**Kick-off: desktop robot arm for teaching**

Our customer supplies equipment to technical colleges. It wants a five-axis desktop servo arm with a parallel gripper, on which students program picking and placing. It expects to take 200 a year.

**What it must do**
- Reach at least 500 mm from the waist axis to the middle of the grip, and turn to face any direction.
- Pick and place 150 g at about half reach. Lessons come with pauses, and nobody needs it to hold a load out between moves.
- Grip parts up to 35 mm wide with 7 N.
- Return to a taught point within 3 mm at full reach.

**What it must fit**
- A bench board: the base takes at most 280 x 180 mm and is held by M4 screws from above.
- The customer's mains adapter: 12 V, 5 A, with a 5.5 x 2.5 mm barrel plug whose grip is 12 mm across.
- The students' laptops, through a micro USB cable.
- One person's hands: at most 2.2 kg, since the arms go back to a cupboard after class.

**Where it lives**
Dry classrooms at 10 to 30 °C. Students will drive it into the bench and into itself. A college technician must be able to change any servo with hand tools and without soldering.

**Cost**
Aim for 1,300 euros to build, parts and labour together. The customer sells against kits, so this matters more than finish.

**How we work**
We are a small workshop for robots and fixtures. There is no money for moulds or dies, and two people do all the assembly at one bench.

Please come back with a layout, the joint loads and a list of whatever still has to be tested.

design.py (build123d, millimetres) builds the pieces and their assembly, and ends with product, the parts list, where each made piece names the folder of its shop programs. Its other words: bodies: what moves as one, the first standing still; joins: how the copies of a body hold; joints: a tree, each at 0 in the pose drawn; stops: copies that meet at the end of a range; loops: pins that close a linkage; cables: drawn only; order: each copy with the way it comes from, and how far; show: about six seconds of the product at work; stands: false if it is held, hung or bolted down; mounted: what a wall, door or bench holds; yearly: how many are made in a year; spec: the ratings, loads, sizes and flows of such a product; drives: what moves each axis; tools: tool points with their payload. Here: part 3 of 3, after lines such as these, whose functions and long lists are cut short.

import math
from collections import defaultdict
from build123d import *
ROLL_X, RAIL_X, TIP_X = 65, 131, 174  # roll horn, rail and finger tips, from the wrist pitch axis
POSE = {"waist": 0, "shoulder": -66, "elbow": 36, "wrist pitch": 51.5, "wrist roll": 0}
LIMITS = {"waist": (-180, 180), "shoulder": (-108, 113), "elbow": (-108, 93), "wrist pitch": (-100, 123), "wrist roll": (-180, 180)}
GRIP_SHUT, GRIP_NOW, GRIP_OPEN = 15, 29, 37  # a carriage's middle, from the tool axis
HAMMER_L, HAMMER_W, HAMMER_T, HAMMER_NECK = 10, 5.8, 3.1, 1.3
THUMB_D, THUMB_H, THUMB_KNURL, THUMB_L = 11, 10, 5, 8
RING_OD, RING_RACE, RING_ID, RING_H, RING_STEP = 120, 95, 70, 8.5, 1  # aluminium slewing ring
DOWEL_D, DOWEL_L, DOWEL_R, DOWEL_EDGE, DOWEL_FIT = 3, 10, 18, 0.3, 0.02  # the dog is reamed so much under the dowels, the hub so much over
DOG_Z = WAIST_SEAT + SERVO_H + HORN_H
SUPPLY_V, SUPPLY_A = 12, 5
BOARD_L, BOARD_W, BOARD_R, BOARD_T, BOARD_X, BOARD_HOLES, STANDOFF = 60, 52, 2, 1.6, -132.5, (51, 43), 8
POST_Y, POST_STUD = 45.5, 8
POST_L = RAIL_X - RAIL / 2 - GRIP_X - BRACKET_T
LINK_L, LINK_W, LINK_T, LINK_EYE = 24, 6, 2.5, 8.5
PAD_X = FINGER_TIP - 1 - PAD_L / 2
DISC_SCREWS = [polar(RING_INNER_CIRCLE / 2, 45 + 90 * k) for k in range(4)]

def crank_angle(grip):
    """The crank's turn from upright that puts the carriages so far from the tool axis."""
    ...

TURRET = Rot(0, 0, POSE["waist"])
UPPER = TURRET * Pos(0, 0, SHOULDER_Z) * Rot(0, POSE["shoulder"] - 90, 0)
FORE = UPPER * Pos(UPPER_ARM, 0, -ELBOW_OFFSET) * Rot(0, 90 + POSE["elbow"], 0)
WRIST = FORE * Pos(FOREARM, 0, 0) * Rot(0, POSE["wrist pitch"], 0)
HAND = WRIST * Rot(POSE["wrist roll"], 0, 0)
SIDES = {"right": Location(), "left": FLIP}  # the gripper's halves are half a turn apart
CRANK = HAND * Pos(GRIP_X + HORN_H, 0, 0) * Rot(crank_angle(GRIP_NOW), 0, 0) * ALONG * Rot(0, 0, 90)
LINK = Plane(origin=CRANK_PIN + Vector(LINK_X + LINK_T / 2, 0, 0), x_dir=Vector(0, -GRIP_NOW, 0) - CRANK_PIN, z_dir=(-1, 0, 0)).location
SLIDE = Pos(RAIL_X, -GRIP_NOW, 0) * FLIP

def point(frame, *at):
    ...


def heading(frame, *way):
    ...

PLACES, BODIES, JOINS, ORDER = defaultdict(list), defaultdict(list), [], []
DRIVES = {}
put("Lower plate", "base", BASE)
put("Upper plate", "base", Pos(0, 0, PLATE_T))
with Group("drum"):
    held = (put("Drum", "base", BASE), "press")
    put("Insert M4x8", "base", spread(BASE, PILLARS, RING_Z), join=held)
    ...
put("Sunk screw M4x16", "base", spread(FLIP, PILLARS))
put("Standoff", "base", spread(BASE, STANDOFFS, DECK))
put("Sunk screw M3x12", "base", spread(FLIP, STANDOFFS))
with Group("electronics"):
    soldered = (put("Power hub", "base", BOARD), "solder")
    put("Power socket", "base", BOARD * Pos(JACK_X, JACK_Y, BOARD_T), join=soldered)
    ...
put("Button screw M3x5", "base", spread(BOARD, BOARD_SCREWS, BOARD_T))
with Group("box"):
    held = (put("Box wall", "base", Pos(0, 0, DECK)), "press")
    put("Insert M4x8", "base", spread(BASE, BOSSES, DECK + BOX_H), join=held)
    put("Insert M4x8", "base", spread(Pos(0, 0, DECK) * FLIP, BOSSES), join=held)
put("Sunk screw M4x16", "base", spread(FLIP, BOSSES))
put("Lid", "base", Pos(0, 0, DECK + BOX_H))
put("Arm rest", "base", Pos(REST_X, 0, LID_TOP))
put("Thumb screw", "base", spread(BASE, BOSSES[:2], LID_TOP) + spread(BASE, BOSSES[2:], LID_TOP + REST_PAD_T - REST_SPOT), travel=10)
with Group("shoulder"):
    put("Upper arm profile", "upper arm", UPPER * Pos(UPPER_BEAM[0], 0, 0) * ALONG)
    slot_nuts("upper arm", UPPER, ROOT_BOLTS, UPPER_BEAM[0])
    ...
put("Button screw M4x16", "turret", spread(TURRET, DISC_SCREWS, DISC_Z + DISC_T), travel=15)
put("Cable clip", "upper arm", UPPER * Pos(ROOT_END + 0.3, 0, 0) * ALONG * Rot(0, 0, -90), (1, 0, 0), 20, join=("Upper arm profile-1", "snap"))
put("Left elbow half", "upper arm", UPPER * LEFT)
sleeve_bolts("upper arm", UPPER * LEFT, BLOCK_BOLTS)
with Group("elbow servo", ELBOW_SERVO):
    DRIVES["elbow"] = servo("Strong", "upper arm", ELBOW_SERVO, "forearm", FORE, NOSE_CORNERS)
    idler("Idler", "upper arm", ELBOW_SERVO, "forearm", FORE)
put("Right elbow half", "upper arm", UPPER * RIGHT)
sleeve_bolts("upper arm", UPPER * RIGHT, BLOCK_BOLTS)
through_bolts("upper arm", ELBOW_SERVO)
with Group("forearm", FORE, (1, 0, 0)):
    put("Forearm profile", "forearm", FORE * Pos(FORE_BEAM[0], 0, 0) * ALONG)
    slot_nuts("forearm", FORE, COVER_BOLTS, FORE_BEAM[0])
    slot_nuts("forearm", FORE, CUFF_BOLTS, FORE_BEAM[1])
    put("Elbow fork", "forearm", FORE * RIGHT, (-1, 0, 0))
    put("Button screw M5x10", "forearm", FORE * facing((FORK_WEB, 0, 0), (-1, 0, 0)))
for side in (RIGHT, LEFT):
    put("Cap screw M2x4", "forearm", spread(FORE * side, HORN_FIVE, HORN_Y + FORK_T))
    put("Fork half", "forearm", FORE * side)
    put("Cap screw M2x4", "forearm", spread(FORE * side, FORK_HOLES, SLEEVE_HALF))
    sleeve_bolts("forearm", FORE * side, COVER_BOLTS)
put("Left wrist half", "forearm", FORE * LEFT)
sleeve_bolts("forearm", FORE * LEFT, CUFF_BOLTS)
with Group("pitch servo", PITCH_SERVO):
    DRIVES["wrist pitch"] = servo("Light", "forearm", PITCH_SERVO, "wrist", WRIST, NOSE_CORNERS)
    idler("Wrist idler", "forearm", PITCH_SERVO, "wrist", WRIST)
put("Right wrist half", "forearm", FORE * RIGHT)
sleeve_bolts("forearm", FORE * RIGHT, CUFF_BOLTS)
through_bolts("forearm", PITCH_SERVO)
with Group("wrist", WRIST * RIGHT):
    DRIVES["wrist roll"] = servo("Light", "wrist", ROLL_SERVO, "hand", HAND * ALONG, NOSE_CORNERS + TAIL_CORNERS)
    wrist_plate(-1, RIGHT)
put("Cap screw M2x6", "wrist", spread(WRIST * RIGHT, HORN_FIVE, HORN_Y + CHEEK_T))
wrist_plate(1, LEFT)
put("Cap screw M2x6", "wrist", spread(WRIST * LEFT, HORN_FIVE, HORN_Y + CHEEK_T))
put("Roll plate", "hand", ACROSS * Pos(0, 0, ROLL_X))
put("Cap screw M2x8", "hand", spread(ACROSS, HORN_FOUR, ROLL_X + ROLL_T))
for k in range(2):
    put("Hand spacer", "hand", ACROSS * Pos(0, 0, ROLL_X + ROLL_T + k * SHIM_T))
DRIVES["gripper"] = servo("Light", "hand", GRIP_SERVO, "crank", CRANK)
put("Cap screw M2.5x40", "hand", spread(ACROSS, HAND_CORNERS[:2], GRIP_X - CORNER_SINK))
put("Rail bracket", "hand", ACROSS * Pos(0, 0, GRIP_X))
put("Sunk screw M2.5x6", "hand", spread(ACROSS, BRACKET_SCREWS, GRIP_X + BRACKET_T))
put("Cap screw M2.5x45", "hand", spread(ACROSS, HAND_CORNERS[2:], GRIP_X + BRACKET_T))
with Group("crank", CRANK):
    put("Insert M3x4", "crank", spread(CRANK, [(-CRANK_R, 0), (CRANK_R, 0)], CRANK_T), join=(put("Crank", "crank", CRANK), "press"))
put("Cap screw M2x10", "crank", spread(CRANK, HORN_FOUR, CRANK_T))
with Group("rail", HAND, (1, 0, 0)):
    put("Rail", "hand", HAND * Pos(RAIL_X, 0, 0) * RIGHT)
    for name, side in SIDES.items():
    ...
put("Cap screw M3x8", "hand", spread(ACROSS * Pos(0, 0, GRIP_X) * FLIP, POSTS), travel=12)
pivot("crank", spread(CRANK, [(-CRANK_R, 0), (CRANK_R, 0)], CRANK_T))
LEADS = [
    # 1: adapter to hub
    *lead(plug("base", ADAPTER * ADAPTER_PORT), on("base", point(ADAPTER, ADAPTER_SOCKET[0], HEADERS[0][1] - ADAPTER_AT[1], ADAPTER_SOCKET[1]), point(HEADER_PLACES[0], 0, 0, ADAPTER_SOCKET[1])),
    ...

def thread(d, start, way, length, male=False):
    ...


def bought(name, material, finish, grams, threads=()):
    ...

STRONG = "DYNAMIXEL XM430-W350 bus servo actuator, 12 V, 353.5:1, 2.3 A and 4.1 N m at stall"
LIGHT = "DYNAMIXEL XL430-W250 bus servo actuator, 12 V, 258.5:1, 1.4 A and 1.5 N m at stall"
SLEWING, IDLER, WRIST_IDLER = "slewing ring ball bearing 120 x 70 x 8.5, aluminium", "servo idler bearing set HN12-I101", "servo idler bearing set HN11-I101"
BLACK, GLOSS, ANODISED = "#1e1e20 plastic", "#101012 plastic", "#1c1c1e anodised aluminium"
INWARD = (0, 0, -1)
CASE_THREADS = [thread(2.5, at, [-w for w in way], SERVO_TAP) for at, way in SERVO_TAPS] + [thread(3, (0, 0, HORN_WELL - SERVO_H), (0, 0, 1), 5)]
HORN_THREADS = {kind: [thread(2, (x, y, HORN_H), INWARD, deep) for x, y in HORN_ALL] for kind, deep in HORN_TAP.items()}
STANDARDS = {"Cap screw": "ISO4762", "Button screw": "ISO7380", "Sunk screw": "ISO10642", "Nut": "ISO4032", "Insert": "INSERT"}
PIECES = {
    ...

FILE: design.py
    "Strong servo": bought(STRONG, "aluminium", BLACK, 71, CASE_THREADS),
    "Strong servo output": bought(STRONG, "aluminium", "plain aluminium", 5, HORN_THREADS["Strong"]),
    "Strong servo bolt": bought(STRONG, "steel", "zinc steel", 1.3),
    "Strong servo cap": bought(STRONG, "PA6", BLACK, 0.7),
    "Strong servo lamp": bought(STRONG, "PC", "white plastic", 0.1),
    "Light servo": bought(LIGHT, "PA6-GF30", BLACK, 50, CASE_THREADS),
    "Light servo output": bought(LIGHT, "PA6-GF30", BLACK, 3, HORN_THREADS["Light"]),
    "Light servo bolt": bought(LIGHT, "steel", "blackened steel", 1),
    "Idler post": bought(IDLER, "steel", "zinc steel", 1.3),
    "Idler disc": bought(IDLER, "aluminium", "plain aluminium", 3, HORN_THREADS["Strong"]),
    "Wrist idler post": bought(WRIST_IDLER, "POM", BLACK, 0.3),
    "Wrist idler disc": bought(WRIST_IDLER, "PA6-GF30", BLACK, 2, HORN_THREADS["Light"]),
    "Spacer ring": bought("servo spacer ring for the X430 case's corners, a push fit", "PA6-GF30", BLACK, 0.05),
    "Corner tube": bought("round aluminium spacer M2.5 x 6, bore 2.7, outside 4.8", "aluminium", ANODISED, 0.2),
    "Root ring": bought("steel shim washer 5 x 8 x 1", "steel", "zinc steel", 0.2),
    "Dowel": {"bought": f"ISO2338 {DOWEL_D}x{DOWEL_L}", "finish": "plain steel"},
    "Slewing ring outer": bought(SLEWING, "aluminium", "plain aluminium", 105),
    "Slewing ring inner": bought(SLEWING, "aluminium", "plain aluminium", 80, [thread(4, (x, y, RING_STEP + RING_H), INWARD, RING_H) for x, y in DISC_SCREWS]),
    "Bus adapter": bought("U2D2 USB to servo bus adapter, 5 V from micro USB", "ABS", BLACK, 9),
    "Push rivet": bought("nylon push rivet for a 3 mm hole", "PA6", BLACK, 0.1),
    "Power socket": bought("board-mounted power socket for a 5.5 x 2.5 barrel plug, 12 V 5 A", "PBT", "black plastic", 1.8),
    "Bus header": bought("JST B3B-EH-A connector header, 3 pins, keyed", "PA6", "white plastic", 0.3),
    "Bus plug": bought("JST EHR-3 connector plug, 3 pins, keyed, crimped to its lead", "PA6", "white plastic", 0.3),
    "Wrist spacer": bought("self-retaining round spacer M2.5 x 3/16 in, outside 5, nylon", "PA6", BLACK, 0.08),
    "Grommet": bought("rubber grommet edging for 2.5 mm sheet, cut to length", "rubber EPDM", "black rubber", 0.3),
    "Rail post": bought("aluminium hexagon spacer M3 x 15, male and female, stud 8", "aluminium", ANODISED, 1.1,
                        [thread(3, (0, 0, 0), (0, 0, 1), POST_STUD), thread(3, (0, 0, POST_L), (0, 0, 1), POST_STUD, True)]),
    "Thumb screw": bought("knurled thumb screw M4 x 8, with collar, head 11 x 10", "steel", "blackened steel", 5.5, [thread(4, (0, 0, 0), INWARD, THUMB_L, True)]),
    "Standoff": bought("brass hexagon spacer M3 x 8, tapped through", "brass", "brass", 1.4, [thread(3, (0, 0, STANDOFF), INWARD, STANDOFF)]),
    "Slot nut": bought("hammer nut for profile 20, slot 6, M5, steel", "mild steel", "zinc steel", 1, [thread(5, (0, 0, HAMMER_NECK), INWARD, HAMMER_NECK + HAMMER_T)]),
    **{name: {"bought": name.replace(kind, standard), "finish": "brass" if kind == "Insert" else "blackened steel"}
       for name in PLACES for kind, standard in STANDARDS.items() if name.startswith(kind + " M")},
}


def hinge(name, on, moves, at, axis):
    return {"name": name, "type": "hinge", "on": on, "moves": moves, "at": at, "axis": axis, "range": [limit - POSE[name] for limit in LIMITS[name]]}


TOOL, ACROSS_ARM = heading(HAND, 1, 0, 0), heading(TURRET, 0, 1, 0)
GRIP_RANGE = [crank_angle(grip) - crank_angle(GRIP_NOW) for grip in (GRIP_SHUT, GRIP_OPEN)]
JOINTS = [
    hinge("waist", "base", "turret", [0, 0, DOG_Z], [0, 0, 1]),
    hinge("shoulder", "turret", "upper arm", point(UPPER, 0, 0, 0), ACROSS_ARM),
    hinge("elbow", "upper arm", "forearm", point(FORE, 0, 0, 0), ACROSS_ARM),
    hinge("wrist pitch", "forearm", "wrist", point(WRIST, 0, 0, 0), ACROSS_ARM),
    hinge("wrist roll", "wrist", "hand", point(WRIST, ROLL_X, 0, 0), TOOL),
    {"name": "gripper", "type": "hinge", "on": "hand", "moves": "crank", "at": point(CRANK, 0, 0, 0), "axis": TOOL, "range": GRIP_RANGE},
    *[{"name": f"{name} link", "type": "hinge", "on": "crank", "moves": f"{name} link", "at": point(HAND * side * LINK, 0, 0, LINK_T / 2), "axis": TOOL} for name, side in SIDES.items()],
    *[{"name": f"{name} finger", "type": "slide", "on": "hand", "moves": f"{name} finger", "at": point(HAND * side * SLIDE, 0, 0, 0),
       "axis": heading(HAND * side * SLIDE, 0, 1, 0), "range": [GRIP_SHUT - GRIP_NOW, GRIP_OPEN - GRIP_NOW]} for name, side in SIDES.items()],
]


def drive(joint, by, stall, rpm):
    """The lasting torque is the servo maker's fifth of stall; the speed is that without load."""
    return {"joint": joint, "by": by, "rated": round(stall / 5, 2), "peak": stall, "speed": 6 * rpm, "brake": False}


def move(seconds, waist, pitches, roll, grip):
    angles = dict(zip(POSE, (waist, *pitches, roll)))
    return {"move": {**{name: angles[name] - POSE[name] for name in POSE}, "gripper": crank_angle(grip) - crank_angle(GRIP_NOW)}, "seconds": seconds}


AT_TABLE, LIFTED, AT_REST = (12, 19, 50), (-4, 11, 63), [POSE[name] for name in ("shoulder", "elbow", "wrist pitch")]

PICK, DROP = -40, 40

product = {
    "name": "Five-axis desktop servo arm",
    "yearly": 200,
    "pieces": PIECES,
    "bodies": dict(BODIES),
    # Screws in metal threads take a threadlocker that is safe on plastics; rail and pivots take silicone grease.
    "joins": JOINS,
    "joints": JOINTS,
    # Shut, the pads are pressed together; open, the controller stops the carriages just short of the rail posts, which keep them on the rail
    "stops": [{"joint": "gripper", "at": GRIP_RANGE[0], "between": ["Grip pad-1", "Grip pad-2"]}],
    "loops": [{"between": [f"{name} link", f"{name} finger"], "at": point(HAND * side * LINK, LINK_L, 0, LINK_T / 2), "axis": TOOL} for name, side in SIDES.items()],
    # The payload is rated at half reach, for picking and placing, not for holding out. With it, the shoulder takes 3.2 N m at full reach; a level forearm takes 1.5 N m
    #   at the elbow and a level hand 0.44 N m at the wrist, whatever the reach. That is under 40% of stall, but over the lasting torque: between tasks the arm parks on its rest.
    # The controller keeps the waist's acceleration to 2 rad/s2 at full reach (0.14 kg m2), and 4 at half reach.
    # The shoulder has two servos, horn to horn, the left following the right in reverse; its drive names the right and has the torque of both
    "drives": [drive("waist", DRIVES["waist"], 1.5, 61), drive("shoulder", DRIVES["right shoulder"], 2 * 4.1, 46), drive("elbow", DRIVES["elbow"], 4.1, 46),
               *[drive(joint, DRIVES[joint], 1.5, 61) for joint in ("wrist pitch", "wrist roll", "gripper")]],
    "tools": [{"on": "Rail-1", "at": point(HAND, RAIL_X + PAD_X, 0, 0), "payload_kg": 0.15}],
    # 12 V, 5 A: mains adapter -> Power socket -> 5 A fuse on the Power hub -> three outlets, each behind a 3 A fuse, the rating of its plugs.
    #   Pulling the barrel plug stops all drives; the product has no stop button, brake or fan.
    #   The adapter's limit and each servo's overload shutdown keep the seven from stalling together.
    # 5 V, 0.1 A: the host's USB port -> Bus adapter, which drives the half-duplex data line through lead 1 to the Power hub.
    #   The hub's header for lead 1 has ground and data only, so every header that carries 12 V lies behind a 3 A fuse.
    # Each servo holds its own H-bridge, controller and 12-bit magnetic encoder, and has two bus sockets in parallel.
    # Each lead is three 21 AWG wires (pin 1 ground, 2 12 V, 3 data) with a keyed plug at each end, pin to pin; the currents are those at stall.
    #   Waist and shoulder lie in a ring between two outlets, 6 A over two plugs with all three stalled, 2 A with the payload at full reach:
    #   lead 2: Power hub -> waist, ID 1, 1.4 A;  lead 3: -> right shoulder, ID 2, 2.3 A;  lead 4: -> left shoulder, ID 3, 2.3 A;  lead 5: -> Power hub, power only.
    #   The third outlet feeds the outer arm, 1.8 A with the payload held level and gripped:
    #   lead 6: Power hub -> elbow, ID 4, 2.3 A;  lead 7: -> wrist pitch, ID 5, 1.4 A;  lead 8: -> wrist roll, ID 6, 1.4 A;  lead 9: -> gripper, ID 7, 1.4 A.
    "cables": LEADS,
    # Each lead is laid with its plugs on before the sleeve over it is closed; the order lists the plugs alone
    "order": ORDER,
    "show": [move(1.2, PICK, LIFTED, 0, GRIP_OPEN), move(0.5, PICK, AT_TABLE, 0, GRIP_OPEN), move(0.4, PICK, AT_TABLE, 0, GRIP_SHUT + 4), move(0.5, PICK, LIFTED, 0, GRIP_SHUT + 4),
             move(1.4, DROP, LIFTED, 90, GRIP_SHUT + 4), move(0.5, DROP, AT_TABLE, 90, GRIP_SHUT + 4), move(0.4, DROP, AT_TABLE, 90, GRIP_OPEN), move(0.4, DROP, LIFTED, 90, GRIP_OPEN),
             move(1.2, 0, AT_REST, 0, GRIP_NOW)],
    # It is screwed to the table through the rim holes of both plates; the screws belong to the table
    "stands": False,
    "mounted": ["Lower plate-1"],
    "spec": {"grams": 1900, "volts": SUPPLY_V, "watts": SUPPLY_V * SUPPLY_A,
             "work": [{"drive": "gripper", "by": "motor", "out": "right finger", "travel": GRIP_OPEN - GRIP_SHUT, "newtons": 7, "rated": 300}]},
}
